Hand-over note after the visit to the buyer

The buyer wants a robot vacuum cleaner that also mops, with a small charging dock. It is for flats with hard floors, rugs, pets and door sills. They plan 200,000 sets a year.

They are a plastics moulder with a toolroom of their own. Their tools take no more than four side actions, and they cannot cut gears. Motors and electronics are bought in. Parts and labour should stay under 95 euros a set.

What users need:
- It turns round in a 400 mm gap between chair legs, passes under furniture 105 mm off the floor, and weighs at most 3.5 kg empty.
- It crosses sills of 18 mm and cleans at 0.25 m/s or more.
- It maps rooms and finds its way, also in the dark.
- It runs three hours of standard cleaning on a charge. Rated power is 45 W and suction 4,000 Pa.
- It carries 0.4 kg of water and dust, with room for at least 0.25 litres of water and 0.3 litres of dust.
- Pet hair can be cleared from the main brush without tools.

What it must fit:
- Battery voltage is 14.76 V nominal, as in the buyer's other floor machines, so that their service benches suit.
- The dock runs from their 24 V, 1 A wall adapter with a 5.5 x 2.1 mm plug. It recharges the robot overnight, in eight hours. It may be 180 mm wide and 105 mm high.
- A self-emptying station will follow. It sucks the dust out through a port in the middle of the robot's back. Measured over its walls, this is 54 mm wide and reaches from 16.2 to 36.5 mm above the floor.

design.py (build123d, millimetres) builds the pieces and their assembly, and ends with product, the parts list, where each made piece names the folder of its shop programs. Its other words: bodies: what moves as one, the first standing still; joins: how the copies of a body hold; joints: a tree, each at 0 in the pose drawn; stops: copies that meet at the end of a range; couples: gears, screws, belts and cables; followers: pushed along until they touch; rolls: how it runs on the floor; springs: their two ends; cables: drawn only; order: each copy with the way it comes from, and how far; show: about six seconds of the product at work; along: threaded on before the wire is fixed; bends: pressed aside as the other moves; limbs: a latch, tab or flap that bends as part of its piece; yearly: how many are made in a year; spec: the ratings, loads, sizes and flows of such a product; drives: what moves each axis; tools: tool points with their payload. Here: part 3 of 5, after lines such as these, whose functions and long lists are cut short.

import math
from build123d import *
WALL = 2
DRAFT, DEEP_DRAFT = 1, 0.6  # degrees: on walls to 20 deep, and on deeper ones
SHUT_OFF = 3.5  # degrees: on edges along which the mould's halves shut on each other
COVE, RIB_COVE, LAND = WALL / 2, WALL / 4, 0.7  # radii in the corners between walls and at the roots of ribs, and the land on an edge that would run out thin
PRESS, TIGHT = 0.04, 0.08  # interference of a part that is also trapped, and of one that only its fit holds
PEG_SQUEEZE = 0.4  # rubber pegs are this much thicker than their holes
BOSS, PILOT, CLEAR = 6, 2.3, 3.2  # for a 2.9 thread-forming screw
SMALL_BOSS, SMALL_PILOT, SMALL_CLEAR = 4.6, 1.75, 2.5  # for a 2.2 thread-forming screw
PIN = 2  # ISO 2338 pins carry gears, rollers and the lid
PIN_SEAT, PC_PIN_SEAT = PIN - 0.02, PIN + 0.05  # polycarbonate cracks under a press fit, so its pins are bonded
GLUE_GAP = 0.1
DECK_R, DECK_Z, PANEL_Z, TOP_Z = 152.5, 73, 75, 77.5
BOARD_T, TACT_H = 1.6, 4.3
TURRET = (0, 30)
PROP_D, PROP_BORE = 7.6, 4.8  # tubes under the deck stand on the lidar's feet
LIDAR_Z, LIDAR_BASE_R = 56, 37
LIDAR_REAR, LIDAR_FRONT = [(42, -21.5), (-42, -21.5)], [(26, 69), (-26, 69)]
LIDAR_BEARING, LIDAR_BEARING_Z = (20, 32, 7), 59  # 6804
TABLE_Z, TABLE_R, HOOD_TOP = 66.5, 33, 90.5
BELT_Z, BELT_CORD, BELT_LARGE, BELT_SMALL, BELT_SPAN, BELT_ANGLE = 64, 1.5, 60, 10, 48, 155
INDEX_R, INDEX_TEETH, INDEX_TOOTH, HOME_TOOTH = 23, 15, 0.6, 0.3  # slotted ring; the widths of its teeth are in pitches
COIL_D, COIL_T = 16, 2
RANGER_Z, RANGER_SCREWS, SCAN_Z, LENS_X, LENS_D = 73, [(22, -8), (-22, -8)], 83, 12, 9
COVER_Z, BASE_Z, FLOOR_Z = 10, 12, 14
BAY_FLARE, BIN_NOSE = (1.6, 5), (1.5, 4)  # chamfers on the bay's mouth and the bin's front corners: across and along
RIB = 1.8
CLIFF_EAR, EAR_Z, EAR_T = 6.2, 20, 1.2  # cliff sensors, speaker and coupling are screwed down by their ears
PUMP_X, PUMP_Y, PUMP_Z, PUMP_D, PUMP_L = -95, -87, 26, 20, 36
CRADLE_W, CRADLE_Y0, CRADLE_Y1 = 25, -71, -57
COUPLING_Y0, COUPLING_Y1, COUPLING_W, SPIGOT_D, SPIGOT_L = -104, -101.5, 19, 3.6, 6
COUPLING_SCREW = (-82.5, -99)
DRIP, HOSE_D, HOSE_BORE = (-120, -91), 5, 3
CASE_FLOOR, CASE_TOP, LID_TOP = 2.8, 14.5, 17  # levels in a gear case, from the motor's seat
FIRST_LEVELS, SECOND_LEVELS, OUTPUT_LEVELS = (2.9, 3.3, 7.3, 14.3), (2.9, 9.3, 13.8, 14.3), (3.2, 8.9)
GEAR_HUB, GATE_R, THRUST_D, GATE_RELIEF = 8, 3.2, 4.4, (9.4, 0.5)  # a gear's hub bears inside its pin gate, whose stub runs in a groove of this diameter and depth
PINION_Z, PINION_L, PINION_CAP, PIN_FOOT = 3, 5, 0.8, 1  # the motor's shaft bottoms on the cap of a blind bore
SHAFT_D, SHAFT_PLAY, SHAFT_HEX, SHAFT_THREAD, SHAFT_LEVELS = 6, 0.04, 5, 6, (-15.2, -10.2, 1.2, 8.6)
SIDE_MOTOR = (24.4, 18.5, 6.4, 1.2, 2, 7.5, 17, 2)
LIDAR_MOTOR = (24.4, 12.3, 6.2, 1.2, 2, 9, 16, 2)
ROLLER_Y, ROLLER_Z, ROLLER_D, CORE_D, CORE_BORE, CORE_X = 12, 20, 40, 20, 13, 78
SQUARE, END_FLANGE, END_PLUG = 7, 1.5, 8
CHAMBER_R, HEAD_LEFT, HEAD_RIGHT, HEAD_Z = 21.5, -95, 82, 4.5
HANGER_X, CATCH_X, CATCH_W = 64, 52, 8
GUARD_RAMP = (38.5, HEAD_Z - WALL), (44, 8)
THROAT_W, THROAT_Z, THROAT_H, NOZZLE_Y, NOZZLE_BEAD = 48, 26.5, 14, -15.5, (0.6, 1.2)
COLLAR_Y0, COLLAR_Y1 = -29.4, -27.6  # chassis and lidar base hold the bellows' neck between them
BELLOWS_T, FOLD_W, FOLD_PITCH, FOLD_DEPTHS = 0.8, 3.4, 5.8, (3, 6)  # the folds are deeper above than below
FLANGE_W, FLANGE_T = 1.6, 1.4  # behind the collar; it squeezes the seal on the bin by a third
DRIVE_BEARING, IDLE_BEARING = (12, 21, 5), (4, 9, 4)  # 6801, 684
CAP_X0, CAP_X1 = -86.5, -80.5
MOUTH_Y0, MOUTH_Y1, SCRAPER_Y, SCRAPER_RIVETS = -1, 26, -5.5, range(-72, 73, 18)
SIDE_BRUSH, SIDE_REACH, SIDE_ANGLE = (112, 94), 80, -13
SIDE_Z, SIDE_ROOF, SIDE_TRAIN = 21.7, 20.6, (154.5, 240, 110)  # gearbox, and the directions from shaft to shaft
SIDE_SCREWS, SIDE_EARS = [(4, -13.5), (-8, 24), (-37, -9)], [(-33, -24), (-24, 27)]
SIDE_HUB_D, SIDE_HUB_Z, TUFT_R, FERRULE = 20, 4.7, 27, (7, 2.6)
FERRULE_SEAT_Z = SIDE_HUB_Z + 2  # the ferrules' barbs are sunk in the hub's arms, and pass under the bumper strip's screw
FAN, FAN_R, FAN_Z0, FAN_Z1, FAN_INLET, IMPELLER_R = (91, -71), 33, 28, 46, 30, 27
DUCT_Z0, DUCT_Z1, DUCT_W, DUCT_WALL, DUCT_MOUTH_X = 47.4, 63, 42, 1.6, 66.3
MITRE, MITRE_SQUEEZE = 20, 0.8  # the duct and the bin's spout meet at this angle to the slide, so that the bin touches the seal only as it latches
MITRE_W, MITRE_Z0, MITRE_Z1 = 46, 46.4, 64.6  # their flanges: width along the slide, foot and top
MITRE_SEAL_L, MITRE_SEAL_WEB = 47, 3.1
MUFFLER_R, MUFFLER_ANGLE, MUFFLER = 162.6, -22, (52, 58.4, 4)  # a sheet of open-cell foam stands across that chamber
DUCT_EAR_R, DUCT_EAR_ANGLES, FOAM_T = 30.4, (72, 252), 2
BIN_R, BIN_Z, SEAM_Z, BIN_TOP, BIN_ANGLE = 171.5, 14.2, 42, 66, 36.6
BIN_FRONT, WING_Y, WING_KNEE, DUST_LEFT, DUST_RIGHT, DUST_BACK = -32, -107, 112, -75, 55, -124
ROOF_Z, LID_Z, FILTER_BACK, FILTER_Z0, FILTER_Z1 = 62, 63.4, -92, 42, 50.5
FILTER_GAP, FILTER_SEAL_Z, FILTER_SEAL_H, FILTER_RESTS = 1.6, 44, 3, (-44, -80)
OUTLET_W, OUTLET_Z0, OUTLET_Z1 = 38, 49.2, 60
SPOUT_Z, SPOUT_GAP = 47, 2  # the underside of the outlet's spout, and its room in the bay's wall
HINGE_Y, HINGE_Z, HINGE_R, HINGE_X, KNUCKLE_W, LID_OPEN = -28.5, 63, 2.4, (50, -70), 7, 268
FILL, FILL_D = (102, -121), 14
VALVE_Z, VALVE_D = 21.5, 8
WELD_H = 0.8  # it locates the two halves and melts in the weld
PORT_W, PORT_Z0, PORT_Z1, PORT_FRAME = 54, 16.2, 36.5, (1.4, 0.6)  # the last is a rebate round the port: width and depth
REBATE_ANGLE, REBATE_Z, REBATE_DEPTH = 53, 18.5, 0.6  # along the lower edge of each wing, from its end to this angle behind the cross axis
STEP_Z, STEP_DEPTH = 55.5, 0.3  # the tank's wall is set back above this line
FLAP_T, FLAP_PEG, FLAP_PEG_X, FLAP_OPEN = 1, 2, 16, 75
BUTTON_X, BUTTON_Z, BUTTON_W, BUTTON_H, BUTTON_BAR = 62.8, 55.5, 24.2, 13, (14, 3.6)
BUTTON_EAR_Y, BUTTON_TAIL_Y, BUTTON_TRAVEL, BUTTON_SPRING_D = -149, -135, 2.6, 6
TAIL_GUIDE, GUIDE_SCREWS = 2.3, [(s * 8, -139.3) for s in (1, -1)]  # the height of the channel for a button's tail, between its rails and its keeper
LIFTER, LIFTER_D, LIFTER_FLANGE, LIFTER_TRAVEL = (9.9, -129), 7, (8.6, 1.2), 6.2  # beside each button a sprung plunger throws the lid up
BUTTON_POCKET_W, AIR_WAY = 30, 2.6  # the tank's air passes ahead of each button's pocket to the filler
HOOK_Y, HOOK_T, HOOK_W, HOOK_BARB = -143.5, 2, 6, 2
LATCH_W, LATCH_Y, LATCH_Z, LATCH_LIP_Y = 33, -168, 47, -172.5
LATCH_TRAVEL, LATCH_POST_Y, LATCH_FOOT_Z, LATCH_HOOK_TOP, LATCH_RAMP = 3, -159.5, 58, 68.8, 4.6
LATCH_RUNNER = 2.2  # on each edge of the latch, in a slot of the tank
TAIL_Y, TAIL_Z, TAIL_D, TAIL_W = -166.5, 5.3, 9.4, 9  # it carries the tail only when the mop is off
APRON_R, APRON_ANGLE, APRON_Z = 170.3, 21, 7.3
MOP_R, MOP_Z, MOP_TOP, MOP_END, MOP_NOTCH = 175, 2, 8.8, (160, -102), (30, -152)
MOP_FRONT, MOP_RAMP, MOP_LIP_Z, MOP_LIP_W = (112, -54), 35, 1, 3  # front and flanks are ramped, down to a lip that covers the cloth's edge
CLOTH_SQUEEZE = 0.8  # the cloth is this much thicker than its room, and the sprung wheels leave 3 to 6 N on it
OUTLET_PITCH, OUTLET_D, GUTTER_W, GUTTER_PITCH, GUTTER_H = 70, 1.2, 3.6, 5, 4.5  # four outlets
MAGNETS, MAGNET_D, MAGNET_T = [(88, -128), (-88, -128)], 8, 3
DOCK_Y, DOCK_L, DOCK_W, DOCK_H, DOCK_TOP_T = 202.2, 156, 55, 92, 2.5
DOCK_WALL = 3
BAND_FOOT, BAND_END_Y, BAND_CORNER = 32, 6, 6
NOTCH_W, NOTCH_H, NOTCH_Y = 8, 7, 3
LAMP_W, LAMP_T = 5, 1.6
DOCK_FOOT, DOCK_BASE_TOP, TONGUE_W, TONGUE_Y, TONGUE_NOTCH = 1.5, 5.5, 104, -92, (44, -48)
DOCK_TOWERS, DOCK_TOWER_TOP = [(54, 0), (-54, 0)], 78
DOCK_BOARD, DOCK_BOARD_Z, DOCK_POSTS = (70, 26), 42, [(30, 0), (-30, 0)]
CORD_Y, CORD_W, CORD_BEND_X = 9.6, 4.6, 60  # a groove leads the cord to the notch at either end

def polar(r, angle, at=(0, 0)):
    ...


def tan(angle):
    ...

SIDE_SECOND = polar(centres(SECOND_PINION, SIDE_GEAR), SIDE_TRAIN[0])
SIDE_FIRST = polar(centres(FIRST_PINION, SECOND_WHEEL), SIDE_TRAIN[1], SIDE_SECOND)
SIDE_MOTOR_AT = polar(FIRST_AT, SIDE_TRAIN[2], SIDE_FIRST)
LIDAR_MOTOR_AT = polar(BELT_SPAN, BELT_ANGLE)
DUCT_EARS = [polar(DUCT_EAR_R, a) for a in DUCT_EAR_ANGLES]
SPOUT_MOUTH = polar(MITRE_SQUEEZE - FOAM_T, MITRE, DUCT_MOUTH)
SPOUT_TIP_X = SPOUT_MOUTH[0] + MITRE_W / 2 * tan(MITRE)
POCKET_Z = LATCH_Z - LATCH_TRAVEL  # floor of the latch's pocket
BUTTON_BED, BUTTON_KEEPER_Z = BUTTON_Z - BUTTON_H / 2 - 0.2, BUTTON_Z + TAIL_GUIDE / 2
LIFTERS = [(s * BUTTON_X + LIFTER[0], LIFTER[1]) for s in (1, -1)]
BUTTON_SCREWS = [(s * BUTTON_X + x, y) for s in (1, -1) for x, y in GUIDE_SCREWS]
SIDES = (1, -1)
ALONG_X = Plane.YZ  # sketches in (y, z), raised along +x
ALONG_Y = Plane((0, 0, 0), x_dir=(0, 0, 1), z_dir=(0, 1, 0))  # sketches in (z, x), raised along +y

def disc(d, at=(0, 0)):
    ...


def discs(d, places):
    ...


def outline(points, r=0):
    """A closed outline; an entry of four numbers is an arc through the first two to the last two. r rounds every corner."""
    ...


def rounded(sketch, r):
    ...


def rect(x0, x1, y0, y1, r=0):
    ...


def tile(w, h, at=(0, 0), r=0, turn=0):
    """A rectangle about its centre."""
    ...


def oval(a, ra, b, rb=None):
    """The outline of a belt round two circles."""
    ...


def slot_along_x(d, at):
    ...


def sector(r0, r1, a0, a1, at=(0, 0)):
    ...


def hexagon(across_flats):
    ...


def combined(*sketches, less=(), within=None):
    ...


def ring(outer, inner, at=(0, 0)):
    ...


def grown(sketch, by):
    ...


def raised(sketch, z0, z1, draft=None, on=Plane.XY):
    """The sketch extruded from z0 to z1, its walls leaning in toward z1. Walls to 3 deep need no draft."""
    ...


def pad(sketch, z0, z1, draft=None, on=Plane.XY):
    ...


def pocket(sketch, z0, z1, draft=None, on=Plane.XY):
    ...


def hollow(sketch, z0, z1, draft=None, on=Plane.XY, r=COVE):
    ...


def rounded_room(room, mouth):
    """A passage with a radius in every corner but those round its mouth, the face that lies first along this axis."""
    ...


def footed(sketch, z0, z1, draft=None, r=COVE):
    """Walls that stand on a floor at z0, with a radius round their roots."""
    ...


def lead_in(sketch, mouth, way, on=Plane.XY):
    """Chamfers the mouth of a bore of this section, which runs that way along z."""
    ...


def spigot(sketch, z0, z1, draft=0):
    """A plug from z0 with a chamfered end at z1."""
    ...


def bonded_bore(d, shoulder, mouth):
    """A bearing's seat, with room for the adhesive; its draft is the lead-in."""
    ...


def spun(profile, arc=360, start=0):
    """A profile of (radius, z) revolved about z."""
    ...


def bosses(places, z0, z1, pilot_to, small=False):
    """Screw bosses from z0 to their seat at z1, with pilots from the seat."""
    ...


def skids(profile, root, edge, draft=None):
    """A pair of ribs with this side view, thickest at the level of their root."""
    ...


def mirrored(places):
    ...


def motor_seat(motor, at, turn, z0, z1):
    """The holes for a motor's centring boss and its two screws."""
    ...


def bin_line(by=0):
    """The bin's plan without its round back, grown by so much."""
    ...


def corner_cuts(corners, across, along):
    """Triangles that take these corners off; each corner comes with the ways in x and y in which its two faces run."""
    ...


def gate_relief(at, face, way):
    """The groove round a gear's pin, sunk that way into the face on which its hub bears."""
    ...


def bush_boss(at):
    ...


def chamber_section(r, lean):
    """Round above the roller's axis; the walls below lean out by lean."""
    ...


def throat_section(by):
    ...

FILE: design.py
def roller_plug():
    """Flange and keyed plug of a roller's end; z = 0 is the core's end."""
    pad(disc(CORE_D + 6), 0, END_FLANGE)
    spigot(combined(disc(CORE_BORE + TIGHT), within=tile(CORE_BORE - 1.5 + TIGHT, 20, turn=45)), 0, -END_PLUG, DEEP_DRAFT)
    pocket(disc(CORE_BORE - 5), -END_PLUG, -0.5)


def make_drive_end():
    with BuildPart() as end:
        roller_plug()
        spigot(tile(SQUARE, SQUARE, r=0.8), END_FLANGE, END_FLANGE + 6, DEEP_DRAFT)
        pocket(disc(3.6), -0.5, END_FLANGE + 4)
    return end.part


def make_idle_end():
    bore, _, width = IDLE_BEARING
    shoulder = -CAP_X1 - CORE_X
    with BuildPart() as end:
        roller_plug()
        pad(disc(bore + 1.4), END_FLANGE, shoulder)
        spigot(disc(bore + TIGHT), shoulder, shoulder + width)
    return end.part


def make_bearing_cap():
    _, outside, width = IDLE_BEARING
    plan = chamber_section(CHAMBER_R - 0.1, 1)
    with BuildPart() as cap:
        pad(plan, CAP_X1, CAP_X0, on=ALONG_X)
        hollow(combined(chamber_section(CHAMBER_R - 1.7, 0), less=[disc(outside + 4, (ROLLER_Y, ROLLER_Z)), rect(-50, 50, 0, HEAD_Z + 1.6)]), CAP_X0, CAP_X1 - 1.6, on=ALONG_X)
        pocket(disc(outside - TIGHT, (ROLLER_Y, ROLLER_Z)), CAP_X1, CAP_X1 - width, 0, ALONG_X)
        lead_in(disc(outside - TIGHT, (ROLLER_Y, ROLLER_Z)), CAP_X1, -1, ALONG_X)
        pocket(disc(outside - 2, (ROLLER_Y, ROLLER_Z)), CAP_X1 - width, CAP_X1 - width - 0.6, 0, ALONG_X)
    return cap.part


CATCH_Y = CHAMBER_R + WALL + 1.25  # from the roller to the inside of a catch
CATCH_ROOT, CATCH_WINDOW, CATCH_BARB, BARB_Z = CATCH_W + 1, 3, 0.9, ROLLER_Z + 0.5


def catch_y(way, out):
    return ROLLER_Y + way * (CATCH_Y + out)


def catch_blade(side, profile):
    """This side view, as wide as a catch; it narrows toward the barb."""
    return raised(outline(profile), -100, 100, 0, ALONG_X) & raised(tile(CATCH_ROOT, 100, (side * CATCH_X, 0)), HEAD_Z, ROLLER_Z + 3, SHUT_OFF)


def catch_windows():
    return [raised(tile(CATCH_ROOT, CATCH_WINDOW, (side * CATCH_X, catch_y(way, -CATCH_WINDOW / 2))), HEAD_Z - WALL, HEAD_Z) for side in SIDES for way in SIDES]


def guard_undercuts():
    """The room under the barbs and under the skids; each narrows upward."""
    (heel, foot), (toe, top) = GUARD_RAMP
    section = ((-CATCH_WINDOW, HEAD_Z), (-CATCH_BARB, BARB_Z), (0.5, BARB_Z), (0.5, HEAD_Z))
    under_barbs = [catch_blade(side, [(catch_y(way, out), z) for out, z in section]) for side in SIDES for way in SIDES]
    return under_barbs + skids([(heel, foot), (toe + (top - foot) * tan(SHUT_OFF), foot), (toe, top)], foot, top + 0.5, SHUT_OFF)


def scraper_rivets():
    """They widen upward through the guard."""
    return raised(discs(2.5, [(x, SCRAPER_Y) for x in SCRAPER_RIVETS]), HEAD_Z - WALL, HEAD_Z, -25)


def make_guard():
    outer, z0 = CHAMBER_R + WALL, HEAD_Z - WALL
    with BuildPart() as guard:
        pad(rect(HEAD_LEFT, HEAD_RIGHT, ROLLER_Y - outer, ROLLER_Y + outer, 2), z0, HEAD_Z)
        chamfer(guard.faces().sort_by(Axis.Z)[0].edges(), 1)
        for side in SIDES:
            for way in SIDES:
                y = lambda out: catch_y(way, out)
                pad(rect(side * CATCH_X - CATCH_ROOT / 2 - WALL, side * CATCH_X + CATCH_ROOT / 2 + WALL, y(-CATCH_WINDOW), y(1.6)), z0, HEAD_Z)
                add(catch_blade(side, [(y(0), HEAD_Z), (y(1.6), HEAD_Z), (y(1.3), ROLLER_Z + 3), (y(0.3), ROLLER_Z + 3), (y(-CATCH_BARB), ROLLER_Z + 1), (y(-CATCH_BARB), BARB_Z), (y(-0.2), ROLLER_Z - 0.03)]))  # ramped both ways
        front, ((heel, _), (toe, top)) = ROLLER_Y + outer, GUARD_RAMP
        add(skids([(front - 2, z0), (heel, z0), (toe, top), (front + 0.6, top), (front + 0.6, HEAD_Z), (front - 2, HEAD_Z)], z0, top + 0.5, SHUT_OFF))  # they lift the head over a step
        add(catch_windows(), mode=Mode.SUBTRACT)
        pad(Sketch([rect(HEAD_LEFT + 2.2, CAP_X0 - 0.2, ROLLER_Y + s * 12 - 1, ROLLER_Y + s * 12 + 1) for s in SIDES]), HEAD_Z, HEAD_Z + 6)  # they keep the roller in its socket
        pocket(rect(-CORE_X, CORE_X, MOUTH_Y0, MOUTH_Y1, 2), z0, HEAD_Z)
        add(scraper_rivets(), mode=Mode.SUBTRACT)
    return guard.part


def make_scraper():
    """Moulded over the guard."""
    top = HEAD_Z - WALL
    with BuildPart() as lip:
        pad(rect(-CORE_X, CORE_X, SCRAPER_Y - 2.5, SCRAPER_Y + 2.5), top, top - 1)
        pad(rect(-CORE_X, CORE_X, SCRAPER_Y + 1.5, SCRAPER_Y + 2.5), top - 1, 0.2)
        add(scraper_rivets())
    return lip.part


def fold_section(by=0):
    low, high = FOLD_DEPTHS
    out = WALL + by + (low + high) / 2
    return tile(THROAT_H + 2 * out, THROAT_W + 2 * out, (THROAT_Z + (high - low) / 2, 0), 3 + out)


FOLDS = [COLLAR_Y1, COLLAR_Y1 + FOLD_PITCH]
CUFF_Y, FLANGE_Y = ROLLER_Y - CHAMBER_R - WALL - 0.5, COLLAR_Y0 - FLANGE_T


def bellows_room():
    (bead, bead_w), t = NOZZLE_BEAD, BELLOWS_T
    with BuildPart() as room:
        pad(throat_section(WALL), NOZZLE_Y, FLANGE_Y, 0, ALONG_Y)
        pad(throat_section(WALL + bead), NOZZLE_Y + bead_w, NOZZLE_Y, 0, ALONG_Y)
        pad(throat_section(WALL - 0.15), CUFF_Y, NOZZLE_Y + bead_w, 0, ALONG_Y)
        for y in FOLDS:
            pad(fold_section(), y + t, y + FOLD_W - t, 0, ALONG_Y)
    return room.part


def make_bellows():
    """Its cuff moves with the head and its neck is held in the collar, so only the folds between them flex. The collar backs its flange, on which the bin's seal presses."""
    t, neck = BELLOWS_T, WALL + BELLOWS_T
    with BuildPart() as bellows:
        pad(throat_section(neck), NOZZLE_Y, COLLAR_Y0, 0, ALONG_Y)
        pad(throat_section(neck + NOZZLE_BEAD[0] + 0.2), CUFF_Y, NOZZLE_Y - t, 0, ALONG_Y)
        pad(throat_section(neck + FLANGE_W), COLLAR_Y0, FLANGE_Y, 0, ALONG_Y)
        for y in FOLDS:  # their corners are left square
            pad(fold_section(t), y, y + FOLD_W, 0, ALONG_Y)
        add(bellows_room(), mode=Mode.SUBTRACT)
    return bellows.part


# ---- Side brush
def side_case_outline(by=0):
    return combined(oval((0, 0), 12.8 + by, SIDE_SECOND, 17.9 + by), oval(SIDE_SECOND, 17.9 + by, SIDE_FIRST, 13.8 + by), disc(2 * (13.4 + by), SIDE_MOTOR_AT))


def make_side_plate():
    with BuildPart() as plate:
        pad(combined(side_case_outline(), discs(SMALL_BOSS + 2.4, SIDE_SCREWS)), 0, CASE_FLOOR)
        pad(Sketch([oval(SIDE_SECOND, 6, at, 4) for at in SIDE_EARS[:1]]), 0, WALL)
        pad(Sketch([oval(SIDE_SECOND, 6, at, 4) for at in SIDE_EARS[1:]]), 0, WALL)
        pad(disc(5, SIDE_FIRST), CASE_FLOOR, SIDE_ROOF - (FIRST_LEVELS[3] - FIRST_LEVELS[0]) - 0.3)
        bush_boss((0, 0))
        pocket(discs(PIN_SEAT, [SIDE_SECOND, SIDE_FIRST]), SIDE_ROOF, PIN_FOOT, 0)
        pocket(discs(SMALL_CLEAR, SIDE_SCREWS), 0, CASE_FLOOR)
        pocket(discs(SMALL_BOSS, SIDE_SCREWS), 0, 1)
        pocket(discs(CLEAR, SIDE_EARS), 0, CASE_FLOOR)
    return plate.part


def make_side_cover():
    with BuildPart() as cover:
        pad(side_case_outline(), CASE_FLOOR, SIDE_ROOF + WALL, DEEP_DRAFT)
        pad(discs(SMALL_BOSS + 0.2, SIDE_SCREWS), CASE_FLOOR, CASE_FLOOR + 6.6)
        hollow(side_case_outline(-1.7), CASE_FLOOR, SIDE_ROOF, DEEP_DRAFT)
        pocket(discs(SMALL_PILOT, SIDE_SCREWS), CASE_FLOOR, CASE_FLOOR + 5.4, DEEP_DRAFT)
        pad(disc(THRUST_D, SIDE_SECOND), SIDE_ROOF, CASE_TOP)
        gate_relief(SIDE_FIRST, SIDE_ROOF, 1)
        pocket(discs(PIN_SEAT, [SIDE_SECOND, SIDE_FIRST]), CASE_TOP, SIDE_ROOF + 0.5, 0)
        motor_seat(SIDE_MOTOR, SIDE_MOTOR_AT, SIDE_TRAIN[2] + 90, SIDE_ROOF, SIDE_ROOF + WALL)
    return cover.part


def ferrule(by=0):
    """A tuft's ferrule is flat, so that the tuft can't swivel."""
    length, width = FERRULE
    return oval((TUFT_R - (length - width) / 2, 0), width / 2 + by, (TUFT_R + (length - width) / 2, 0))


def make_side_hub():
    end, neck = (SIDE_Z + z for z in SHAFT_LEVELS[:2])
    with BuildPart() as hub:
        pad(disc(SIDE_HUB_D), SIDE_HUB_Z, neck)
        with PolarLocations(0, 3):
            pad(oval((0, 0), 5, (TUFT_R + 2.2, 0), 3.2), SIDE_HUB_Z, SIDE_HUB_Z + 3)
            pocket(ferrule(0.03), SIDE_HUB_Z, FERRULE_SEAT_Z)
            pocket(ferrule(0.5), FERRULE_SEAT_Z, SIDE_HUB_Z + 3)
        pocket(ring(SIDE_HUB_D - 3.4, 9.6), neck, end)
        pocket(hexagon(SHAFT_HEX + 0.05), neck, end, 0)
        lead_in(hexagon(SHAFT_HEX + 0.05), neck, -1)
        pocket(disc(CLEAR), SIDE_HUB_Z, end)
    return hub.part


def make_bristle_tuft():
    heel = TUFT_R - FERRULE[0] / 2 - 0.5
    side = outline([(heel, SIDE_HUB_Z), (heel, SIDE_HUB_Z - 2), (SIDE_REACH, 0), (SIDE_REACH, 2), (heel + FERRULE[0] + 2, SIDE_HUB_Z)])
    with BuildPart() as tuft:
        pad(side, -5, 5, 0, Plane.XZ)
        add(raised(outline([(heel, -1.8), (SIDE_REACH, -2.3), (SIDE_REACH, 2.3), (heel, 1.8)]), 0, SIDE_HUB_Z, 0), mode=Mode.INTERSECT)
        pad(ferrule(), SIDE_HUB_Z, FERRULE_SEAT_Z)
        pad(ferrule(0.4), FERRULE_SEAT_Z, FERRULE_SEAT_Z + 1.4, 30)  # the ferrule's barb
    return tuft.part


# ---- Lidar
def from_turret(places):
    return [(x - TURRET[0], y - TURRET[1]) for x, y in places]


def make_lidar_base():
    top, feet, bore = LIDAR_Z + WALL, from_turret(LIDAR_REAR + LIDAR_FRONT), LIDAR_BEARING[0]
    with BuildPart() as base:
        y0, y1, reach = COLLAR_Y0 - TURRET[1], COLLAR_Y1 - TURRET[1], LIDAR_REAR[0][0]
        pad(combined(disc(2 * LIDAR_BASE_R), oval((0, 0), 20, LIDAR_MOTOR_AT, 14), *[oval((0, 0), 14, at, 4) for at in feet], rect(-reach, reach, y0, y0 + 8)), LIDAR_Z, top)
        half = THROAT_W / 2 + WALL + BELLOWS_T - 0.1  # a tongue shuts the collar over the bellows' neck
        pad(rect(-half - 0.3, half + 0.3, y0, y1), LIDAR_Z, THROAT_Z + 6)
        pocket(throat_section(WALL + BELLOWS_T), y0 - 1, y1 + 1, 0, ALONG_Y)
        pad(Sketch([ring(SMALL_BOSS + 3.2, SMALL_BOSS + 0.2, at).face() for at in feet[2:]]), LIDAR_Z, LIDAR_Z - 1.5)  # pilots over the front bosses
        spokes = [oval((0, 0), RIB / 2, polar(math.hypot(x, y) - PROP_D / 2 - 1.6, math.degrees(math.atan2(y, x)))) for x, y in feet]
        pad(combined(disc(2 * LIDAR_BASE_R - 1), *spokes, less=[disc(2 * (LIDAR_BASE_R - RIB) - 1)]), top, top + 4)  # ribs
        pad(disc(bore + 3.4), top, LIDAR_BEARING_Z)
        spigot(disc(bore - GLUE_GAP / 2), LIDAR_BEARING_Z, LIDAR_BEARING_Z + LIDAR_BEARING[2], DRAFT)
        pocket(disc(COIL_D + 0.1), LIDAR_BEARING_Z + LIDAR_BEARING[2], LIDAR_BEARING_Z + LIDAR_BEARING[2] - COIL_T)
        pocket(disc(COIL_D - 1), LIDAR_Z, TABLE_Z)
        pocket(discs(SMALL_CLEAR, feet), LIDAR_Z, top)
        pocket(tile(4, 3, (0, -INDEX_R)), LIDAR_Z, top)  # for the light barrier's leads
        motor_seat(LIDAR_MOTOR, LIDAR_MOTOR_AT, BELT_ANGLE + 90, LIDAR_Z, top)
    return base.part


def belt_groove(pitch_d):
    r, c = pitch_d / 2, BELT_CORD / 2
    return spun([(r + 3, BELT_Z + c + 0.9), (r, BELT_Z + c + 0.1), (r - c, BELT_Z, r, BELT_Z - c - 0.1), (r + 3, BELT_Z - c - 0.9)])

def make_turntable():
    _, outside, width = LIDAR_BEARING
    top = TABLE_Z + WALL
    with BuildPart() as table:
        pad(disc(2 * TABLE_R), TABLE_Z, top)
        footed(disc(outside + 4), TABLE_Z, LIDAR_BEARING_Z + 0.5)
        pocket(disc(outside - 3), LIDAR_BEARING_Z + 0.5, TABLE_Z)
        bonded_bore(outside, LIDAR_BEARING_Z + width, LIDAR_BEARING_Z)
        pad(ring(BELT_LARGE + 1.6, BELT_LARGE - 4.6), TABLE_Z, BELT_Z - 2.2)
        add(belt_groove(BELT_LARGE), mode=Mode.SUBTRACT)
        pitch = 360 / INDEX_TEETH
        index = [sector(INDEX_R - 0.6, INDEX_R + 0.6, k * pitch, (k + (INDEX_TOOTH if k else HOME_TOOTH)) * pitch) for k in range(INDEX_TEETH)]  # the short tooth marks the home bearing
        pad(Sketch(index), TABLE_Z, LIDAR_BEARING_Z + 1.5, DEEP_DRAFT)
        pad(ring(2 * (TABLE_R - 1.5) - GLUE_GAP, 2 * (TABLE_R - 3)), top, top + 3)  # spigot for the hood
        bosses(RANGER_SCREWS, top, RANGER_Z, TABLE_Z + 0.7, small=True)
        pocket(disc(COIL_D + 0.1), TABLE_Z, top)
    return table.part


def lens_holes():
    return raised(discs(LENS_D + 1, [(SCAN_Z, s * LENS_X) for s in SIDES]), TABLE_R + 25, TABLE_R - 8, DEEP_DRAFT, ALONG_Y).solids()


def make_lidar_hood():
    foot = TABLE_Z + WALL
    with BuildPart() as hood:
        pad(disc(2 * TABLE_R), foot, HOOD_TOP)
        fillet(hood.faces().sort_by(Axis.Z)[-1].edges(), 1)
        pocket(disc(2 * (TABLE_R - 1.5)), foot + 3, foot, -DRAFT)
        hollow(disc(2 * (TABLE_R - 1.7)), foot + 3, HOOD_TOP - 1.5, DEEP_DRAFT)
        add(lens_holes(), mode=Mode.SUBTRACT)
    return hood.part


def make_lidar_pulley():
    with BuildPart() as pulley:
        pad(disc(BELT_SMALL + 1.6), BELT_Z - 2, BELT_Z + 2, 0)
        add(belt_groove(BELT_SMALL), mode=Mode.SUBTRACT)
        pad(disc(5), BELT_Z - 2, BELT_Z - 4)
        pocket(disc(LIDAR_MOTOR[4] - PRESS), BELT_Z - 4, LIDAR_Z + LIDAR_MOTOR[5], 0)  # the shaft bottoms in it
        lead_in(disc(LIDAR_MOTOR[4] - PRESS), BELT_Z - 4, 1)
    return pulley.part


# ---- Fan duct and seals
MOUTH_X = DUCT_MOUTH_X - FAN[0]  # from the fan's axis
DUCT_TIP_X = MOUTH_X - MITRE_W / 2 * tan(MITRE)


def along_mitre(at, x0, x1, width=2 * MITRE_W):
    """A strip along the mitre through this place, between two distances from it toward the fan."""
    return combined(rect(x0, x1, -width, width).moved(Location((*at, 0), MITRE)), within=tile(400, width, at))


def duct_room():
    z0, z1, r = DUCT_Z0 + DUCT_WALL, DUCT_Z1 - DUCT_WALL, DUCT_W / 2 - DUCT_WALL
    room = (raised(oval((DUCT_TIP_X - 30, 0), r + 0.2, (0, 0), r - 0.5), z0, z1, 0) & raised(rect(-r - 1, r + 1, z0, z1), DUCT_TIP_X, r, DEEP_DRAFT, ALONG_X)).solid()
    return room.fillet(COVE, [edge for face in room.faces() if abs(face.normal_at().Z) > 0.5 for edge in face.edges() if edge.center().X > DUCT_TIP_X + 1])


def mouth_outline(by=0, r=2):
    return rect(-MITRE_SEAL_L / 2 - by, MITRE_SEAL_L / 2 + by, MITRE_Z0 - by, MITRE_Z1 + by, r)


def make_fan_duct():
    with BuildPart() as duct:
        pad(oval((0, 0), DUCT_W / 2, (DUCT_TIP_X, 0)), DUCT_Z0, DUCT_Z1)
        pad(oval(DUCT_EARS[0], 3.2, DUCT_EARS[1]), DUCT_Z0, DUCT_Z0 + DUCT_WALL)
        for edge in (MITRE_Z0, MITRE_Z1):  # flange for the seal
            pad(along_mitre((MOUTH_X, 0), -1, WALL, MITRE_W), DUCT_Z0, edge)
        pocket(along_mitre((MOUTH_X, 0), -DUCT_W, 0), MITRE_Z0, DECK_Z, 0)
        add(duct_room(), mode=Mode.SUBTRACT)
        pocket(disc(FAN_INLET), DUCT_Z0, DUCT_Z0 + 3, 5)
        pocket(discs(SMALL_CLEAR, DUCT_EARS), DUCT_Z0, DUCT_Z0 + DUCT_WALL)
    return duct.part


def mouth_seal_outline():
    return combined(mouth_outline(), less=[mouth_outline(-MITRE_SEAL_WEB, 1)])


def make_mouth_seal():
    with BuildPart() as seal:
        pad(mouth_seal_outline(), 0, FOAM_T)
    return seal.part


def make_fan_seal():
    with BuildPart() as seal:
        pad(ring(DUCT_W - 1, FAN_INLET + 1), 0, FOAM_T)
    return seal.part


def make_muffler():
    width, height, thickness = MUFFLER
    with BuildPart() as foam:
        pad(rect(-width / 2, width / 2, 0, height, 1), 0, thickness, 0)
    return foam.part


# ---- Bin and tank
def bin_plan(by=0):
    return combined(bin_line(by), within=disc(2 * (BIN_R + by)))


def dust_plan(by=0, front=BIN_FRONT, back=DUST_BACK):
    """Its back corners stand clear of the buttons' pockets, and leave the tank an air way of its full height."""
    clear = WALL + AIR_WAY - by
    corners = [rect(s * (BUTTON_X - BUTTON_POCKET_W / 2 - clear), s * BIN_R, -BIN_R, DUST_BACK + clear) for s in SIDES]
    plan = combined(rect(DUST_LEFT - by, DUST_RIGHT + by, back - by, front + by), less=corners)
    return rounded(plan, 2) if by < 0 else plan


def filter_plan(by=0):
    return dust_plan(by - WALL - FILTER_GAP, back=FILTER_BACK - WALL)


def tank_plan():
    return combined(bin_plan(-WALL), less=[dust_plan(front=0)])


def weld_plan(by=0):
    corners = [((x, BIN_FRONT - WALL / 2 + by), (u, -1)) for x, u in ((DUST_LEFT + WALL / 2 - by, 1), (DUST_RIGHT - WALL / 2 + by, -1))]
    return combined(bin_plan(by - WALL / 2), less=[corner_cuts(corners, BIN_NOSE[0] * 0.6, BIN_NOSE[1] * 0.6)])


def port_shape(by=0, y0=-BIN_R - 1, y1=DUST_BACK + WALL):
    """The evacuation duct narrows inward, so that the water passes under it."""
    run = lambda y: y + BIN_R
    half, floor, roof = (lambda y: PORT_W / 2 + by - run(y) * tan(DRAFT)), (lambda y: PORT_Z0 - by + run(y) * tan(2.5)), (lambda y: PORT_Z1 + by - run(y) * tan(DEEP_DRAFT))
    return raised(outline([(-half(y0), y0), (half(y0), y0), (half(y1), y1), (-half(y1), y1)]), 0, SEAM_Z, 0) & raised(outline([(y0, floor(y0)), (y1, floor(y1)), (y1, roof(y1)), (y0, roof(y0))]), -PORT_W, PORT_W, 0, ALONG_X)


def port_hole():
    return port_shape(0.05, y1=DUST_BACK + WALL + 1)


def port_frame():
    width, depth = PORT_FRAME
    return raised(rect(PORT_Z0, PORT_Z1 + width, -PORT_W / 2 - width, PORT_W / 2 + width), -BIN_R - 1, -BIN_R + 6, 0, ALONG_Y) - raised(disc(2 * (BIN_R - depth)), SEAM_Z, BIN_Z)


INLET_PEG_Z = THROAT_Z + THROAT_H / 2 + 3
PORT_SEAT = (PORT_W - 12, PORT_Z0 + 5.2, PORT_Z1 - 6.6)  # width, foot and top of the opening behind the flap
PORT_PEG_Z = PORT_SEAT[2] + 2.2


def tub_front_holes():
    inlet = Sketch([throat_section(0), *discs(FLAP_PEG, [(INLET_PEG_Z, s * FLAP_PEG_X) for s in SIDES]).faces()])
    return [*raised(inlet, BIN_FRONT + 1, BIN_FRONT - WALL - 1, 0, ALONG_Y).solids(), raised(disc(VALVE_D, (VALVE_Z, PUMP_X)), WING_Y + 1, WING_Y - WALL - 1, 0, ALONG_Y)]


def nose_cuts():
    """Lead-ins on the front corners, for the bay."""
    return corner_cuts([((DUST_LEFT, BIN_FRONT), (1, -1)), ((DUST_RIGHT, BIN_FRONT), (-1, -1))], *BIN_NOSE)


def make_bin_tub():
    floor, axle = BIN_Z + WALL, (TAIL_Y, TAIL_Z)
    with BuildPart() as tub:
        pad(bin_plan(), SEAM_Z, BIN_Z)
        chamfer(tub.faces().sort_by(Axis.Z)[0].edges(), 0.8)
        pocket(nose_cuts(), SEAM_Z, BIN_Z, -DEEP_DRAFT)
        pad(weld_plan(), SEAM_Z, SEAM_Z + WELD_H)
        hollow(tank_plan(), SEAM_Z + WELD_H, floor)
        hollow(dust_plan(-WALL), SEAM_Z + WELD_H, floor)
        ribs = [tile(7, 1.6, (x, y)) for x in (DUST_LEFT + 4.5, DUST_RIGHT - 4.5) for y in FILTER_RESTS]
        pad(Sketch(ribs), floor, FILTER_Z0)  # the filter lies on these
        add([port_hole(), port_frame(), *tub_front_holes()], mode=Mode.SUBTRACT)
        face = BIN_R - (SEAM_Z - BIN_Z) * tan(DEEP_DRAFT)
        pocket(Sketch([sector(face - REBATE_DEPTH, BIN_R + 1, *arc) for arc in ((-REBATE_ANGLE, 2 - BIN_ANGLE), (BIN_ANGLE - 182, REBATE_ANGLE - 180))]), BIN_Z, REBATE_Z)
        pad(discs(MAGNET_D + 3.2, MAGNETS), BIN_Z, BIN_Z - MAGNET_T)
        pocket(discs(MAGNET_D + 0.1, MAGNETS), BIN_Z - MAGNET_T, BIN_Z)
        lug = combined(oval(axle, 2.6, (TAIL_Y + 3, BIN_Z + 2), 6.6), within=rect(-200, 0, 0, BIN_Z))
        for side in SIDES:  # lugs for the tail roller
            add(raised(lug, -20, 20, 0, ALONG_X) & raised(tile(2.8, 40, (side * (TAIL_W / 2 + 1.6), TAIL_Y)), BIN_Z, 0))
        apron = sector(APRON_R - WALL, APRON_R, -90 - APRON_ANGLE / 2, APRON_ANGLE / 2 - 90)  # under the port
        pad(apron, BIN_Z, APRON_Z)
        pad(Sketch([rect(s * (TAIL_W / 2 + 0.8), s * (TAIL_W / 2 + 2.4), 0.5 - BIN_R, 1 - APRON_R) for s in SIDES]), BIN_Z + 1, APRON_Z)  # ribs beside the roller
        pocket(tile(TAIL_W + 1, TAIL_D + 1, (0, TAIL_Y)) & grown(apron, 0.2), APRON_Z, TAIL_Z + TAIL_D / 2 + 0.2)
        pocket(disc(PC_PIN_SEAT, axle), -20, 20, 0, ALONG_X)
    return tub.part


def button_outline(by=0, x=0, z=0):
    r = BUTTON_H / 2
    return oval((z, x + r - BUTTON_W / 2), r + by, (z, x + BUTTON_W / 2 - r))


def button_holes():
    return [raised(button_outline(0.2, s * BUTTON_X, BUTTON_Z), -BIN_R - 25, BUTTON_EAR_Y - 2.5, 0, ALONG_Y) for s in SIDES]


def tank_outlet():
    return raised(rect(FAN[1] - OUTLET_W / 2, FAN[1] + OUTLET_W / 2, OUTLET_Z0, OUTLET_Z1, 1), DUST_RIGHT - WALL - 1, SPOUT_TIP_X, -DEEP_DRAFT, ALONG_X)


def under_spout():
    return raised(rect(WING_Y, BIN_FRONT, SEAM_Z, SPOUT_Z), DUST_RIGHT - WALL, FAN[0], -DEEP_DRAFT, ALONG_X)


def tank_spout():
    """It reaches out over the fan, and its mitred flange is all of the bin that meets the duct's seal."""
    with BuildPart(mode=Mode.PRIVATE) as spout:
        pad(rect(DUST_RIGHT - WALL / 2, SPOUT_TIP_X, FAN[1] - OUTLET_W / 2 - WALL, SPOUT_MOUTH[1] + MITRE_W / 2), SPOUT_Z, ROOF_Z, DEEP_DRAFT)
        pad(along_mitre(SPOUT_MOUTH, -DUCT_WALL, 1, MITRE_W), SPOUT_Z, MITRE_Z1, DEEP_DRAFT)
        pocket(along_mitre(SPOUT_MOUTH, 0, DUCT_W), SPOUT_Z, DECK_Z, 0)
        add(under_spout(), mode=Mode.SUBTRACT)
    return spout.part


def hinge_holes():
    return [raised(disc(PC_PIN_SEAT, (HINGE_Y, HINGE_Z)), x - math.copysign(0.2, x), x + math.copysign(30, x), 0, ALONG_X) for x in HINGE_X]


def make_tank_top():
    ceiling, bed = ROOF_Z - WALL, BUTTON_BED
    button_pockets = lambda by: Sketch([rect(s * BUTTON_X - BUTTON_POCKET_W / 2 - by, s * BUTTON_X + BUTTON_POCKET_W / 2 + by, -BIN_R, DUST_BACK + by) for s in SIDES])
    slot, edge = (LATCH_Y - 0.28, LATCH_Y + WALL + 0.28), LATCH_W / 2 + LATCH_RUNNER + 0.3  # the slots' draft closes them to 0.1 of play at the foot
    latch_pocket = lambda by: combined(rect(-LATCH_W / 2 - by, LATCH_W / 2 + by, slot[0] - 2 * by, LATCH_POST_Y + 6.5 + by), rect(-edge - by, edge + by, slot[0] - 2 * by, slot[1] + by))
    with BuildPart() as top:
        pad(bin_plan(), SEAM_Z, BIN_TOP)
        pocket(disc(2 * (BIN_R - WALL + 0.3)), BIN_TOP, ROOF_Z)  # the lid lies inside the rim
        face = BIN_R - (BIN_TOP - SEAM_Z) * tan(DEEP_DRAFT)
        pocket(ring(2 * BIN_R + 2, 2 * (face - STEP_DEPTH)), BIN_TOP, STEP_Z, DEEP_DRAFT)
        pocket(combined(tank_plan(), less=[button_pockets(WALL), latch_pocket(WALL)]), SEAM_Z, ceiling, DEEP_DRAFT)
        pocket(combined(button_pockets(WALL + 0.2), within=tank_plan()), SEAM_Z, bed - WALL, DEEP_DRAFT)
        fillet(top.edges().filter_by_position(Axis.Z, ceiling - 0.01, ceiling + 0.01), COVE)
        pocket(Sketch([dust_plan(-WALL, back=FILTER_BACK - WALL), dust_plan(-WALL, front=FILTER_BACK)]), ROOF_Z, SEAM_Z, DEEP_DRAFT)
        hollow(Sketch([rounded(plan, 1.5 * COVE) for plan in combined(button_pockets(0), within=disc(2 * (BIN_R - WALL - 0.3))).faces()]), ROOF_Z, bed, DEEP_DRAFT)
        pocket(latch_pocket(0), ROOF_Z, POCKET_Z, DEEP_DRAFT)
        pocket(rect(-LATCH_W / 2, LATCH_W / 2, -BIN_R - 2, LATCH_Y + 1), BIN_TOP, POCKET_Z, DEEP_DRAFT)
        for side in SIDES:  # stops for the buttons' ears, cradles for their springs and rails under their tails
            x = side * BUTTON_X
            pad(Sketch([rect(x + s * (BUTTON_W / 2 + 0.4), x + s * 15.6, BUTTON_EAR_Y - WALL, BUTTON_EAR_Y) for s in SIDES]), bed, ROOF_Z, DEEP_DRAFT)
            pad(Sketch([rect(x + s * (BUTTON_SPRING_D / 2 + 0.1), x + s * (BUTTON_SPRING_D / 2 + 1.7), DUST_BACK - 4, DUST_BACK + 0.5) for s in SIDES]), bed, BUTTON_Z + 3, DEEP_DRAFT)
            pad(Sketch([rect(x + s * (HOOK_W / 2 + 0.8), x + s * GUIDE_SCREWS[0][0], HOOK_Y + WALL, BUTTON_TAIL_Y + 1) for s in SIDES]), bed, BUTTON_Z - TAIL_GUIDE / 2)
        bosses(BUTTON_SCREWS, bed, BUTTON_KEEPER_Z, bed + 2, small=True)
        pad(discs(3.3, LIFTERS), bed, bed + 8)  # they guide the lifters' springs
        bosses([(0, LATCH_POST_Y)], POCKET_Z, LATCH_FOOT_Z, POCKET_Z + 1)
        pocket(disc(FILL_D, FILL), ceiling, ROOF_Z)
        pocket(nose_cuts(), SEAM_Z, BIN_TOP, -DEEP_DRAFT)
        pocket(weld_plan(0.05), SEAM_Z, SEAM_Z + WELD_H)
        knuckle = outline([(BIN_FRONT - 1, HINGE_Z - 4), (HINGE_Y, HINGE_Z - HINGE_R), (HINGE_Y + HINGE_R, HINGE_Z, HINGE_Y, HINGE_Z + HINGE_R), (BIN_FRONT + 1.2, HINGE_Z + 1), (BIN_FRONT + 0.5, ROOF_Z), (BIN_FRONT - 1, ROOF_Z)])
        for x in HINGE_X:
            pad(knuckle, x, x + math.copysign(3, x), 0, ALONG_X)
        add(tank_spout())
        fillet(top.edges(Select.NEW).filter_by_position(Axis.Z, SPOUT_Z, OUTLET_Z1), COVE)
        add([*button_holes(), tank_outlet(), *hinge_holes()], mode=Mode.SUBTRACT)
    return top.part


HOOK_CATCH_Z = BUTTON_Z - 1.3


def hook_blades(profile):
    """This side view at each button. It narrows downward, and has the hook's width where it enters the button's tail."""
    top = LID_Z + WALL
    width = HOOK_W + 2 * (top - BUTTON_KEEPER_Z) * tan(SHUT_OFF)
    return [raised(outline(profile), -100, 100, 0, ALONG_X) & raised(tile(width, 40, (s * BUTTON_X, HOOK_Y)), top, BUTTON_BED, SHUT_OFF) for s in SIDES]


def barb_windows():
    """The room over each barb, up through the lid."""
    top, back, tip = LID_Z + WALL, HOOK_Y + HOOK_T - 0.1, HOOK_Y + HOOK_T + HOOK_BARB
    return hook_blades([(back, HOOK_CATCH_Z), (tip, HOOK_CATCH_Z), (tip + (top - HOOK_CATCH_Z) * tan(SHUT_OFF), top), (back, top)])


def make_bin_lid():
    catch, inner, stop = HOOK_CATCH_Z, HOOK_Y + HOOK_T, BUTTON_EAR_Y + WALL + BUTTON_TRAVEL
    with BuildPart() as lid:
        pad(combined(bin_line(-0.4), within=disc(2 * (BIN_R - WALL - 0.7)), less=[rect(-LATCH_W / 2 - 3, LATCH_W / 2 + 3, -BIN_R, LATCH_Y + LATCH_RAMP + 0.6)]), LID_Z, LID_Z + WALL)
        pad(Sketch([tile(1.6, 5, (x, y)) for x in (DUST_LEFT + 4.9, DUST_RIGHT - 4.9) for y in FILTER_RESTS]), LID_Z, FILTER_Z1, DEEP_DRAFT)  # they hold the filter down against the suction
        add(hook_blades([(HOOK_Y, catch - 4.2), (inner - 0.6, catch - 4.2), (inner + HOOK_BARB, catch - 0.6), (inner + HOOK_BARB, catch), (inner - 0.1, catch), (inner - 0.1, LID_Z),
                         (stop - 0.04, LID_Z), (stop + 0.04, BUTTON_Z + 4), (HOOK_Y - 0.1, BUTTON_Z + 2)]))  # a hook's thick root stops the button
        add(barb_windows(), mode=Mode.SUBTRACT)
        axis = (HINGE_Y, HINGE_Z)
        knuckle = combined(disc(2 * HINGE_R, axis), rect(BIN_FRONT - 1, HINGE_Y, LID_Z, LID_Z + WALL))
        for x in HINGE_X:
            pad(knuckle, x - math.copysign(0.3, x), x - math.copysign(KNUCKLE_W, x), 0, ALONG_X)
        pocket(disc(PIN + 0.2, axis), DUST_LEFT, DUST_RIGHT, 0, ALONG_X)
    return lid.part


def lid_seal_outline():
    return combined(dust_plan(-0.6), less=[dust_plan(-3.8, back=FILTER_BACK - 3.2), dust_plan(-3.8, front=FILTER_BACK + 1.2)])


def make_lid_seal():
    with BuildPart() as seal:
        pad(lid_seal_outline(), 0, FOAM_T)
    return seal.part


def make_filter_seal():
    with BuildPart() as seal:
        pad(combined(filter_plan(FOAM_T), less=[filter_plan()]), 0, FILTER_SEAL_H)
    return seal.part


def make_inlet_seal():
    with BuildPart() as seal:
        pad(combined(throat_section(WALL + BELLOWS_T + FLANGE_W), less=[throat_section(0.6)]).moved(Location((-THROAT_Z, 0))), 0, FOAM_T)
    return seal.part


def make_port_duct():
    width, foot, top = PORT_SEAT
    with BuildPart() as duct:
        add(port_shape())
        add(raised(disc(2 * (BIN_R - 0.4)), 0, SEAM_Z, 0), mode=Mode.INTERSECT)
        add(rounded_room(port_shape(-1.5, y1=DUST_BACK), Axis.Y), mode=Mode.SUBTRACT)
        pocket(Sketch([rect(foot, top, -width / 2, width / 2, 1.5), *discs(FLAP_PEG, [(PORT_PEG_Z, s * FLAP_PEG_X) for s in SIDES]).faces()]), DUST_BACK, DUST_BACK + WALL, on=ALONG_Y)
    return duct.part


def flap(width, drop):
    """A rubber flap that hangs from two pegs at y = 0; z = 0 lies on its seat."""
    with BuildPart() as leaf:
        pad(rect(-width / 2, width / 2, -drop, 1.8, 1.5), 0, FLAP_T)
        pad(discs(FLAP_PEG + PEG_SQUEEZE, [(s * FLAP_PEG_X, 0) for s in SIDES]), 0, -WALL)
    return leaf.part


def make_inlet_flap():
    return flap(THROAT_W + 3, THROAT_H + 4.5)


def make_port_flap():
    return flap(PORT_SEAT[0] + 3, PORT_PEG_Z - PORT_SEAT[1] + 1)


def make_bin_latch():
    back, foot = LATCH_Y + WALL, LATCH_FOOT_Z - WALL
    with BuildPart() as latch:
        pad(rect(0.4 - LATCH_W / 2, LATCH_W / 2 - 0.4, LATCH_Y, back + 0.3), LATCH_Z, BIN_TOP - 0.5, DEEP_DRAFT)
        pad(Sketch([rect(s * (LATCH_W / 2 - 1), s * (LATCH_W / 2 + LATCH_RUNNER), LATCH_Y, back) for s in SIDES]), LATCH_Z, ROOF_Z, 0)  # runners
        pad(rect(-LATCH_W / 2 + 0.5, LATCH_W / 2 - 0.5, LATCH_LIP_Y, back, 1.5), LATCH_Z, LATCH_Z + WALL)  # the finger's lip
        pad(outline([(LATCH_Y + 0.2, BIN_TOP - 0.5), (back + 0.1, BIN_TOP - 0.5), (back + 0.1, BIN_TOP), (LATCH_Y + 0.8, LATCH_HOOK_TOP), (LATCH_Y + 0.2, LATCH_HOOK_TOP)]), -8, 8, 0, ALONG_X)  # hook
        pad(rect(0.8 - LATCH_W / 2, LATCH_W / 2 - 0.8, back - 1, LATCH_POST_Y + 6), foot, LATCH_FOOT_Z)
        ramp = outline([(LATCH_Y + 1, LATCH_FOOT_Z), (LATCH_Y + LATCH_RAMP + 0.1, LATCH_FOOT_Z), (LATCH_Y + LATCH_RAMP, BIN_TOP), (LATCH_Y + 0.8, LATCH_HOOK_TOP), (LATCH_Y + 0.5, BIN_TOP)])
        for side in SIDES:  # ramps of 36 degrees: the shell presses the latch down as the bin goes in
            add(raised(ramp, -LATCH_W, LATCH_W, 0, ALONG_X) & raised(tile(WALL, 20, (side * 6.6, LATCH_Y)), LATCH_FOOT_Z, LATCH_HOOK_TOP, DEEP_DRAFT))
        pocket(rect(-LATCH_W, LATCH_W, back, 0), LATCH_Z, foot)
        pocket(disc(BOSS + 0.5, (0, LATCH_POST_Y)), foot, LATCH_FOOT_Z)
    return latch.part


def button_window():
    return raised(rect(-HOOK_W / 2 - 0.2, HOOK_W / 2 + 0.2, HOOK_Y - BUTTON_TRAVEL - 0.4, HOOK_Y + HOOK_T + 0.1), -2, 30, 0)


def make_lid_button():
    face = lambda by: raised(disc(2 * (BIN_R + 0.5 + by), (-BUTTON_X, 0)), -20, 20, 0)
    back, (bar_l, bar_h) = BUTTON_EAR_Y + WALL, BUTTON_BAR
    with BuildPart() as button:
        add(raised(button_outline(), back, -BIN_R, DEEP_DRAFT, ALONG_Y) & face(0))
        add(raised(oval((0, (bar_h - bar_l) / 2), bar_h / 2, (0, (bar_l - bar_h) / 2)), back - 5, -BIN_R, DEEP_DRAFT, ALONG_Y) & face(1))
        pad(tile(7, BUTTON_W + 4.8), BUTTON_EAR_Y, back, on=ALONG_Y)  # ears
        add(raised(button_outline(-1.5), back, -BIN_R, DEEP_DRAFT, ALONG_Y) & face(-1.8), mode=Mode.SUBTRACT)
        add(raised(tile(2.6, HOOK_W + 5.4), -BIN_R + 6, BUTTON_TAIL_Y, DEEP_DRAFT, ALONG_Y) & face(-1))  # the tail holds the lid's hook
        pad(tile(1.8, BUTTON_SPRING_D - 1.4), BUTTON_TAIL_Y, BUTTON_TAIL_Y + 3, on=ALONG_Y)
        add(button_window() & raised(tile(20, 400), -2, 2, 0), mode=Mode.SUBTRACT)
    return button.part


def make_button_keeper():
    """It bridges a button's tail on both sides of the lid's hook, and guides the lifter; x = 0 is the button's middle."""
    (reach, y), top = GUIDE_SCREWS[0], BUTTON_KEEPER_Z + WALL
    bridge = combined(rect(-reach - 2.5, reach + 2.5, y - 2.5, BUTTON_TAIL_Y - 0.3, 1), less=[rect(-HOOK_W / 2 - 0.5, HOOK_W / 2 + 0.5, HOOK_Y, HOOK_Y + HOOK_T + HOOK_BARB + 0.5)])
    with BuildPart() as keeper:
        pad(combined(bridge, oval((reach, y), 2.4, LIFTER, LIFTER_D / 2 + 1.3)), BUTTON_KEEPER_Z, top)
        pad(disc(LIFTER_D + 2.4, LIFTER), top, ROOF_Z - 0.4)
        pocket(disc(LIFTER_D + 0.25, LIFTER), BUTTON_KEEPER_Z, ROOF_Z, DEEP_DRAFT)
        pocket(discs(SMALL_CLEAR, GUIDE_SCREWS), BUTTON_KEEPER_Z, top)
    return keeper.part


def make_lid_lifter():
    (flange, thickness), shoulder = LIFTER_FLANGE, BUTTON_KEEPER_Z - LIFTER_TRAVEL
    with BuildPart() as lifter:
        pad(disc(flange), shoulder - thickness, shoulder)
        spigot(disc(LIFTER_D), shoulder, LID_Z, DEEP_DRAFT)
        pocket(disc(LIFTER_D - 2), shoulder - thickness, LID_Z - thickness, DEEP_DRAFT)
    return lifter.part


def make_fill_plug():
    with BuildPart() as plug:
        pad(oval((0, 0), FILL_D / 2 + 2, (-FILL_D, 0), 3.5), 0, 1.2)
        add(spun([(FILL_D / 2 - 1.6, 0), (FILL_D / 2 + 0.2, 0), (FILL_D / 2 + 0.2, -3), (FILL_D / 2 - 0.5, -5), (FILL_D / 2 - 1.5, -5)]))
        pocket(disc(1), 0, 1.2)  # air comes in here as the pump draws
    return plug.part


def make_tank_valve():
    """z = 0 is the tank's outer face."""
    r = VALVE_D / 2 + 0.4
    with BuildPart() as valve:
        add(spun([(2.2, 1.2), (r + 1.4, 1.2), (r + 1.4, 0), (r, 0), (r, -2.1), (r + 0.5, -2.1), (r, -3.2), (r, -5), (r - 1.2, -6), (1.6, -6), (1.6, -1)]))
    return valve.part


def make_tank_coupling():
    """One spigot enters the tank's valve as the bin goes in; the other takes the hose to the pump."""
    axis = (VALVE_Z, PUMP_X)
    with BuildPart() as coupling:
        pad(rect(FLOOR_Z, VALVE_Z + 5, PUMP_X - COUPLING_W / 2, PUMP_X + COUPLING_W / 2, 1), COUPLING_Y0, COUPLING_Y1, on=ALONG_Y)
        x, y = COUPLING_SCREW
        pad(rect(PUMP_X + COUPLING_W / 2 - 1, x + 3.2, COUPLING_Y0, y + 2.6), EAR_Z, EAR_Z + EAR_T + 0.6)
        pocket(oval((x, y), SMALL_CLEAR / 2, (x, y + 4), SMALL_CLEAR / 2 + 0.1), EAR_Z, EAR_Z + WALL)
        for root, tip in ((COUPLING_Y0, WING_Y - 5), (COUPLING_Y1, COUPLING_Y1 + SPIGOT_L)):
            pad(disc(SPIGOT_D, axis), root, tip, DEEP_DRAFT, ALONG_Y)
            pocket(disc(1.7, axis), tip, COUPLING_Y0, DEEP_DRAFT, ALONG_Y)
    return coupling.part


def make_pump_cradle():
    with BuildPart() as cradle:
        pad(combined(disc(CRADLE_W + 1, (PUMP_Z, PUMP_X)), within=rect(FLOOR_Z, 50, -200, 0)), CRADLE_Y0, CRADLE_Y1, 0, ALONG_Y)
        pad(rect(FLOOR_Z, PUMP_Z, PUMP_X - CRADLE_W / 2 - 0.5, PUMP_X + CRADLE_W / 2 + 0.5), CRADLE_Y0, CRADLE_Y1, 0, ALONG_Y)
        pocket(disc(PUMP_D - 0.5, (PUMP_Z, PUMP_X)), CRADLE_Y0, CRADLE_Y1, 0, ALONG_Y)
    return cradle.part


def make_tail_roller():
    r, w = TAIL_D / 2, TAIL_W / 2
    with BuildPart() as roller:
        add(spun([(PIN / 2 + 0.1, -w), (r - 1, -w), (r, 0, r - 1, w), (PIN / 2 + 0.1, w)]))
    return roller.part


def mop_bow():
    (x0, y0), (x1, y1) = MOP_FRONT, MOP_END
    x2, y2 = 2 * x1 - x0, 2 * y1 - y0
    return outline([(x0, y0), (x2, y2), (x2, -250), (-x2, -250), (-x2, y2), (-x0, y0)])


def mop_plan(bow, by=0):
    """The round back and the notch for the tail, behind this front edge."""
    nx, ny = MOP_NOTCH
    notch = outline([(nx - 6, ny), (nx + 14, -MOP_R - 10), (-nx - 14, -MOP_R - 10), (6 - nx, ny)])
    plan = rounded(combined(disc(2 * MOP_R), less=[notch], within=bow), 8)
    return grown(plan, by) if by else plan


def mop_ramp(z, by=0):
    """The ramp's plan at this height; it ends in a land under the plate's rim."""
    return grown(mop_bow(), by + (z - MOP_TOP + LAND) / tan(MOP_RAMP))


def behind_lip():
    return mop_ramp(MOP_LIP_Z, -MOP_LIP_W)


def gutters(by=0):
    """The drip is led to the middle and halved twice, so that every outlet has the same length of gutter; the pump runs in pulses that fill it."""
    y, half, w = DRIP[1], OUTLET_PITCH / 2, GUTTER_W / 2 + by
    run = lambda x0, x1, row0, row1: rect(x0 - w, x1 + w, y + row0 * GUTTER_PITCH - w, y + row1 * GUTTER_PITCH + w)
    twigs = [part for x in (OUTLET_PITCH, -OUTLET_PITCH) for part in (run(x, x, 1, 2), run(x - half, x + half, 2, 2))]
    return combined(tile(8 + 2 * by, 8 + 2 * by, DRIP), run(DRIP[0], 0, 0, 0), run(0, 0, 0, 1), run(-OUTLET_PITCH, OUTLET_PITCH, 1, 1), *twigs)


def make_mop_plate():
    floor, bed, wall = MOP_Z + 1.8, BIN_Z - MAGNET_T, 1.8 / math.sin(math.radians(MOP_RAMP))
    with BuildPart() as plate:
        add(raised(mop_plan(mop_bow()), MOP_TOP, MOP_LIP_Z) & raised(mop_ramp(MOP_TOP), MOP_TOP, MOP_LIP_Z, 90 - MOP_RAMP))
        add(raised(mop_plan(mop_bow(), -2.6), MOP_TOP, floor) & raised(mop_ramp(MOP_TOP, -wall), MOP_TOP, floor, 90 - MOP_RAMP), mode=Mode.SUBTRACT)
        fillet(plate.edges().filter_by_position(Axis.Z, floor - 0.01, floor + 0.01), COVE)
        pocket(behind_lip(), MOP_LIP_Z, MOP_Z)
        footed(gutters(GUTTER_PITCH - GUTTER_W), floor, floor + GUTTER_H, r=RIB_COVE)
        hollow(gutters(), floor + GUTTER_H, floor, r=RIB_COVE)
        pocket(discs(OUTLET_D, [((k - 1.5) * OUTLET_PITCH, DRIP[1] + 2 * GUTTER_PITCH) for k in range(4)]), MOP_Z, floor)
        sockets = lambda d: Sketch([disc(d, MAGNETS[0]), slot_along_x(d, MAGNETS[1])])  # for the bin's two spigots: the round one locates, the slot clocks
        pad(sockets(MAGNET_D + 6.6), floor, BIN_Z, DEEP_DRAFT)
        pocket(sockets(MAGNET_D + 3.4), BIN_Z, bed)
        pocket(discs(MAGNET_D + 0.1, MAGNETS), bed, bed - MAGNET_T)
        pocket(sockets(MAGNET_D + 2.6), MOP_Z, bed - MAGNET_T - 1.6)
    return plate.part


def make_mop_cloth():
    with BuildPart() as cloth:
        pad(mop_plan(behind_lip(), -0.3), 0, MOP_Z + CLOTH_SQUEEZE)
    return cloth.part


# ---- Dock
DOCK_RIM = DOCK_H - DOCK_TOP_T

def dock_plan(by=0):
    half = (DOCK_L - DOCK_W) / 2
    return oval((-half, 0), DOCK_W / 2 + by, (half, 0))


def dock_shape(by=0):
    return raised(dock_plan(by), DOCK_RIM, 0.5)


def band_opening(by=0):
    y, z = BAND_END_Y + by, BAND_FOOT - by
    side = outline([(-DOCK_W, z), (y - 0.8, z), (y + 0.2, DOCK_H), (-DOCK_W, DOCK_H)])
    return raised(side.fillet_2d(BAND_CORNER, [v for v in side.vertices() if v.X > 0 and v.Y < DOCK_RIM]), -DOCK_L, DOCK_L, 0, ALONG_X)


def dock_notches():
    cable = raised(rect(-DOCK_L, DOCK_L, NOTCH_Y - NOTCH_W / 2, NOTCH_Y + NOTCH_W / 2), 0, NOTCH_H)
    return [cable, raised(rect(-TONGUE_W / 2 - 0.3, TONGUE_W / 2 + 0.3, -DOCK_W, -DOCK_W / 4), 0, DOCK_BASE_TOP)]


def make_dock_body():
    with BuildPart() as body:
        add(dock_shape())
        add([dock_shape(-DOCK_WALL), band_opening()], mode=Mode.SUBTRACT)
        add(dock_notches(), mode=Mode.SUBTRACT)
        pad(Sketch([tile(10, 4, (s * 36, DOCK_W / 2 - DOCK_WALL - 2)) for s in SIDES]), DOCK_BASE_TOP, DOCK_BASE_TOP + WALL)  # ledges on the base
    return body.part


def make_dock_band():
    with BuildPart() as band:
        add(dock_shape())
        add(dock_shape(-DOCK_WALL), mode=Mode.SUBTRACT)
        add(band_opening(), mode=Mode.INTERSECT)
    return band.part


def make_dock_top():
    with BuildPart() as top:
        pad(dock_plan(), DOCK_RIM, DOCK_H)
        fillet(top.faces().sort_by(Axis.Z)[-1].edges(), 0.6)
        pad(combined(dock_plan(-DOCK_WALL - 0.15), less=[dock_plan(-DOCK_WALL - 1.6)]), DOCK_RIM, DOCK_RIM - 3)  # lip inside the wall
        bosses(DOCK_TOWERS, DOCK_RIM, DOCK_TOWER_TOP, DOCK_RIM)
        pocket(tile(LAMP_W, LAMP_T, r=0.5), DOCK_RIM, DOCK_H)
    return top.part


def make_lamp_guide():
    foot = DOCK_BOARD_Z + BOARD_T + 2
    with BuildPart() as guide:
        pad(tile(LAMP_W - GLUE_GAP, LAMP_T - GLUE_GAP, r=0.5), DOCK_RIM, DOCK_H)
        pad(outline([(DOCK_RIM, -4), (DOCK_RIM, 4), (foot, 1.5), (foot, -1.5)]), -1.2, 1.2, on=ALONG_Y)
    return guide.part


def cord_groove(by=0):
    ends = mirrored([(CORD_BEND_X, CORD_Y)])
    return combined(oval(ends[0], CORD_W / 2 + by, ends[1]), *[oval(end, CORD_W / 2 + by, (side * DOCK_L / 2, NOTCH_Y)) for side, end in zip(SIDES, ends)])
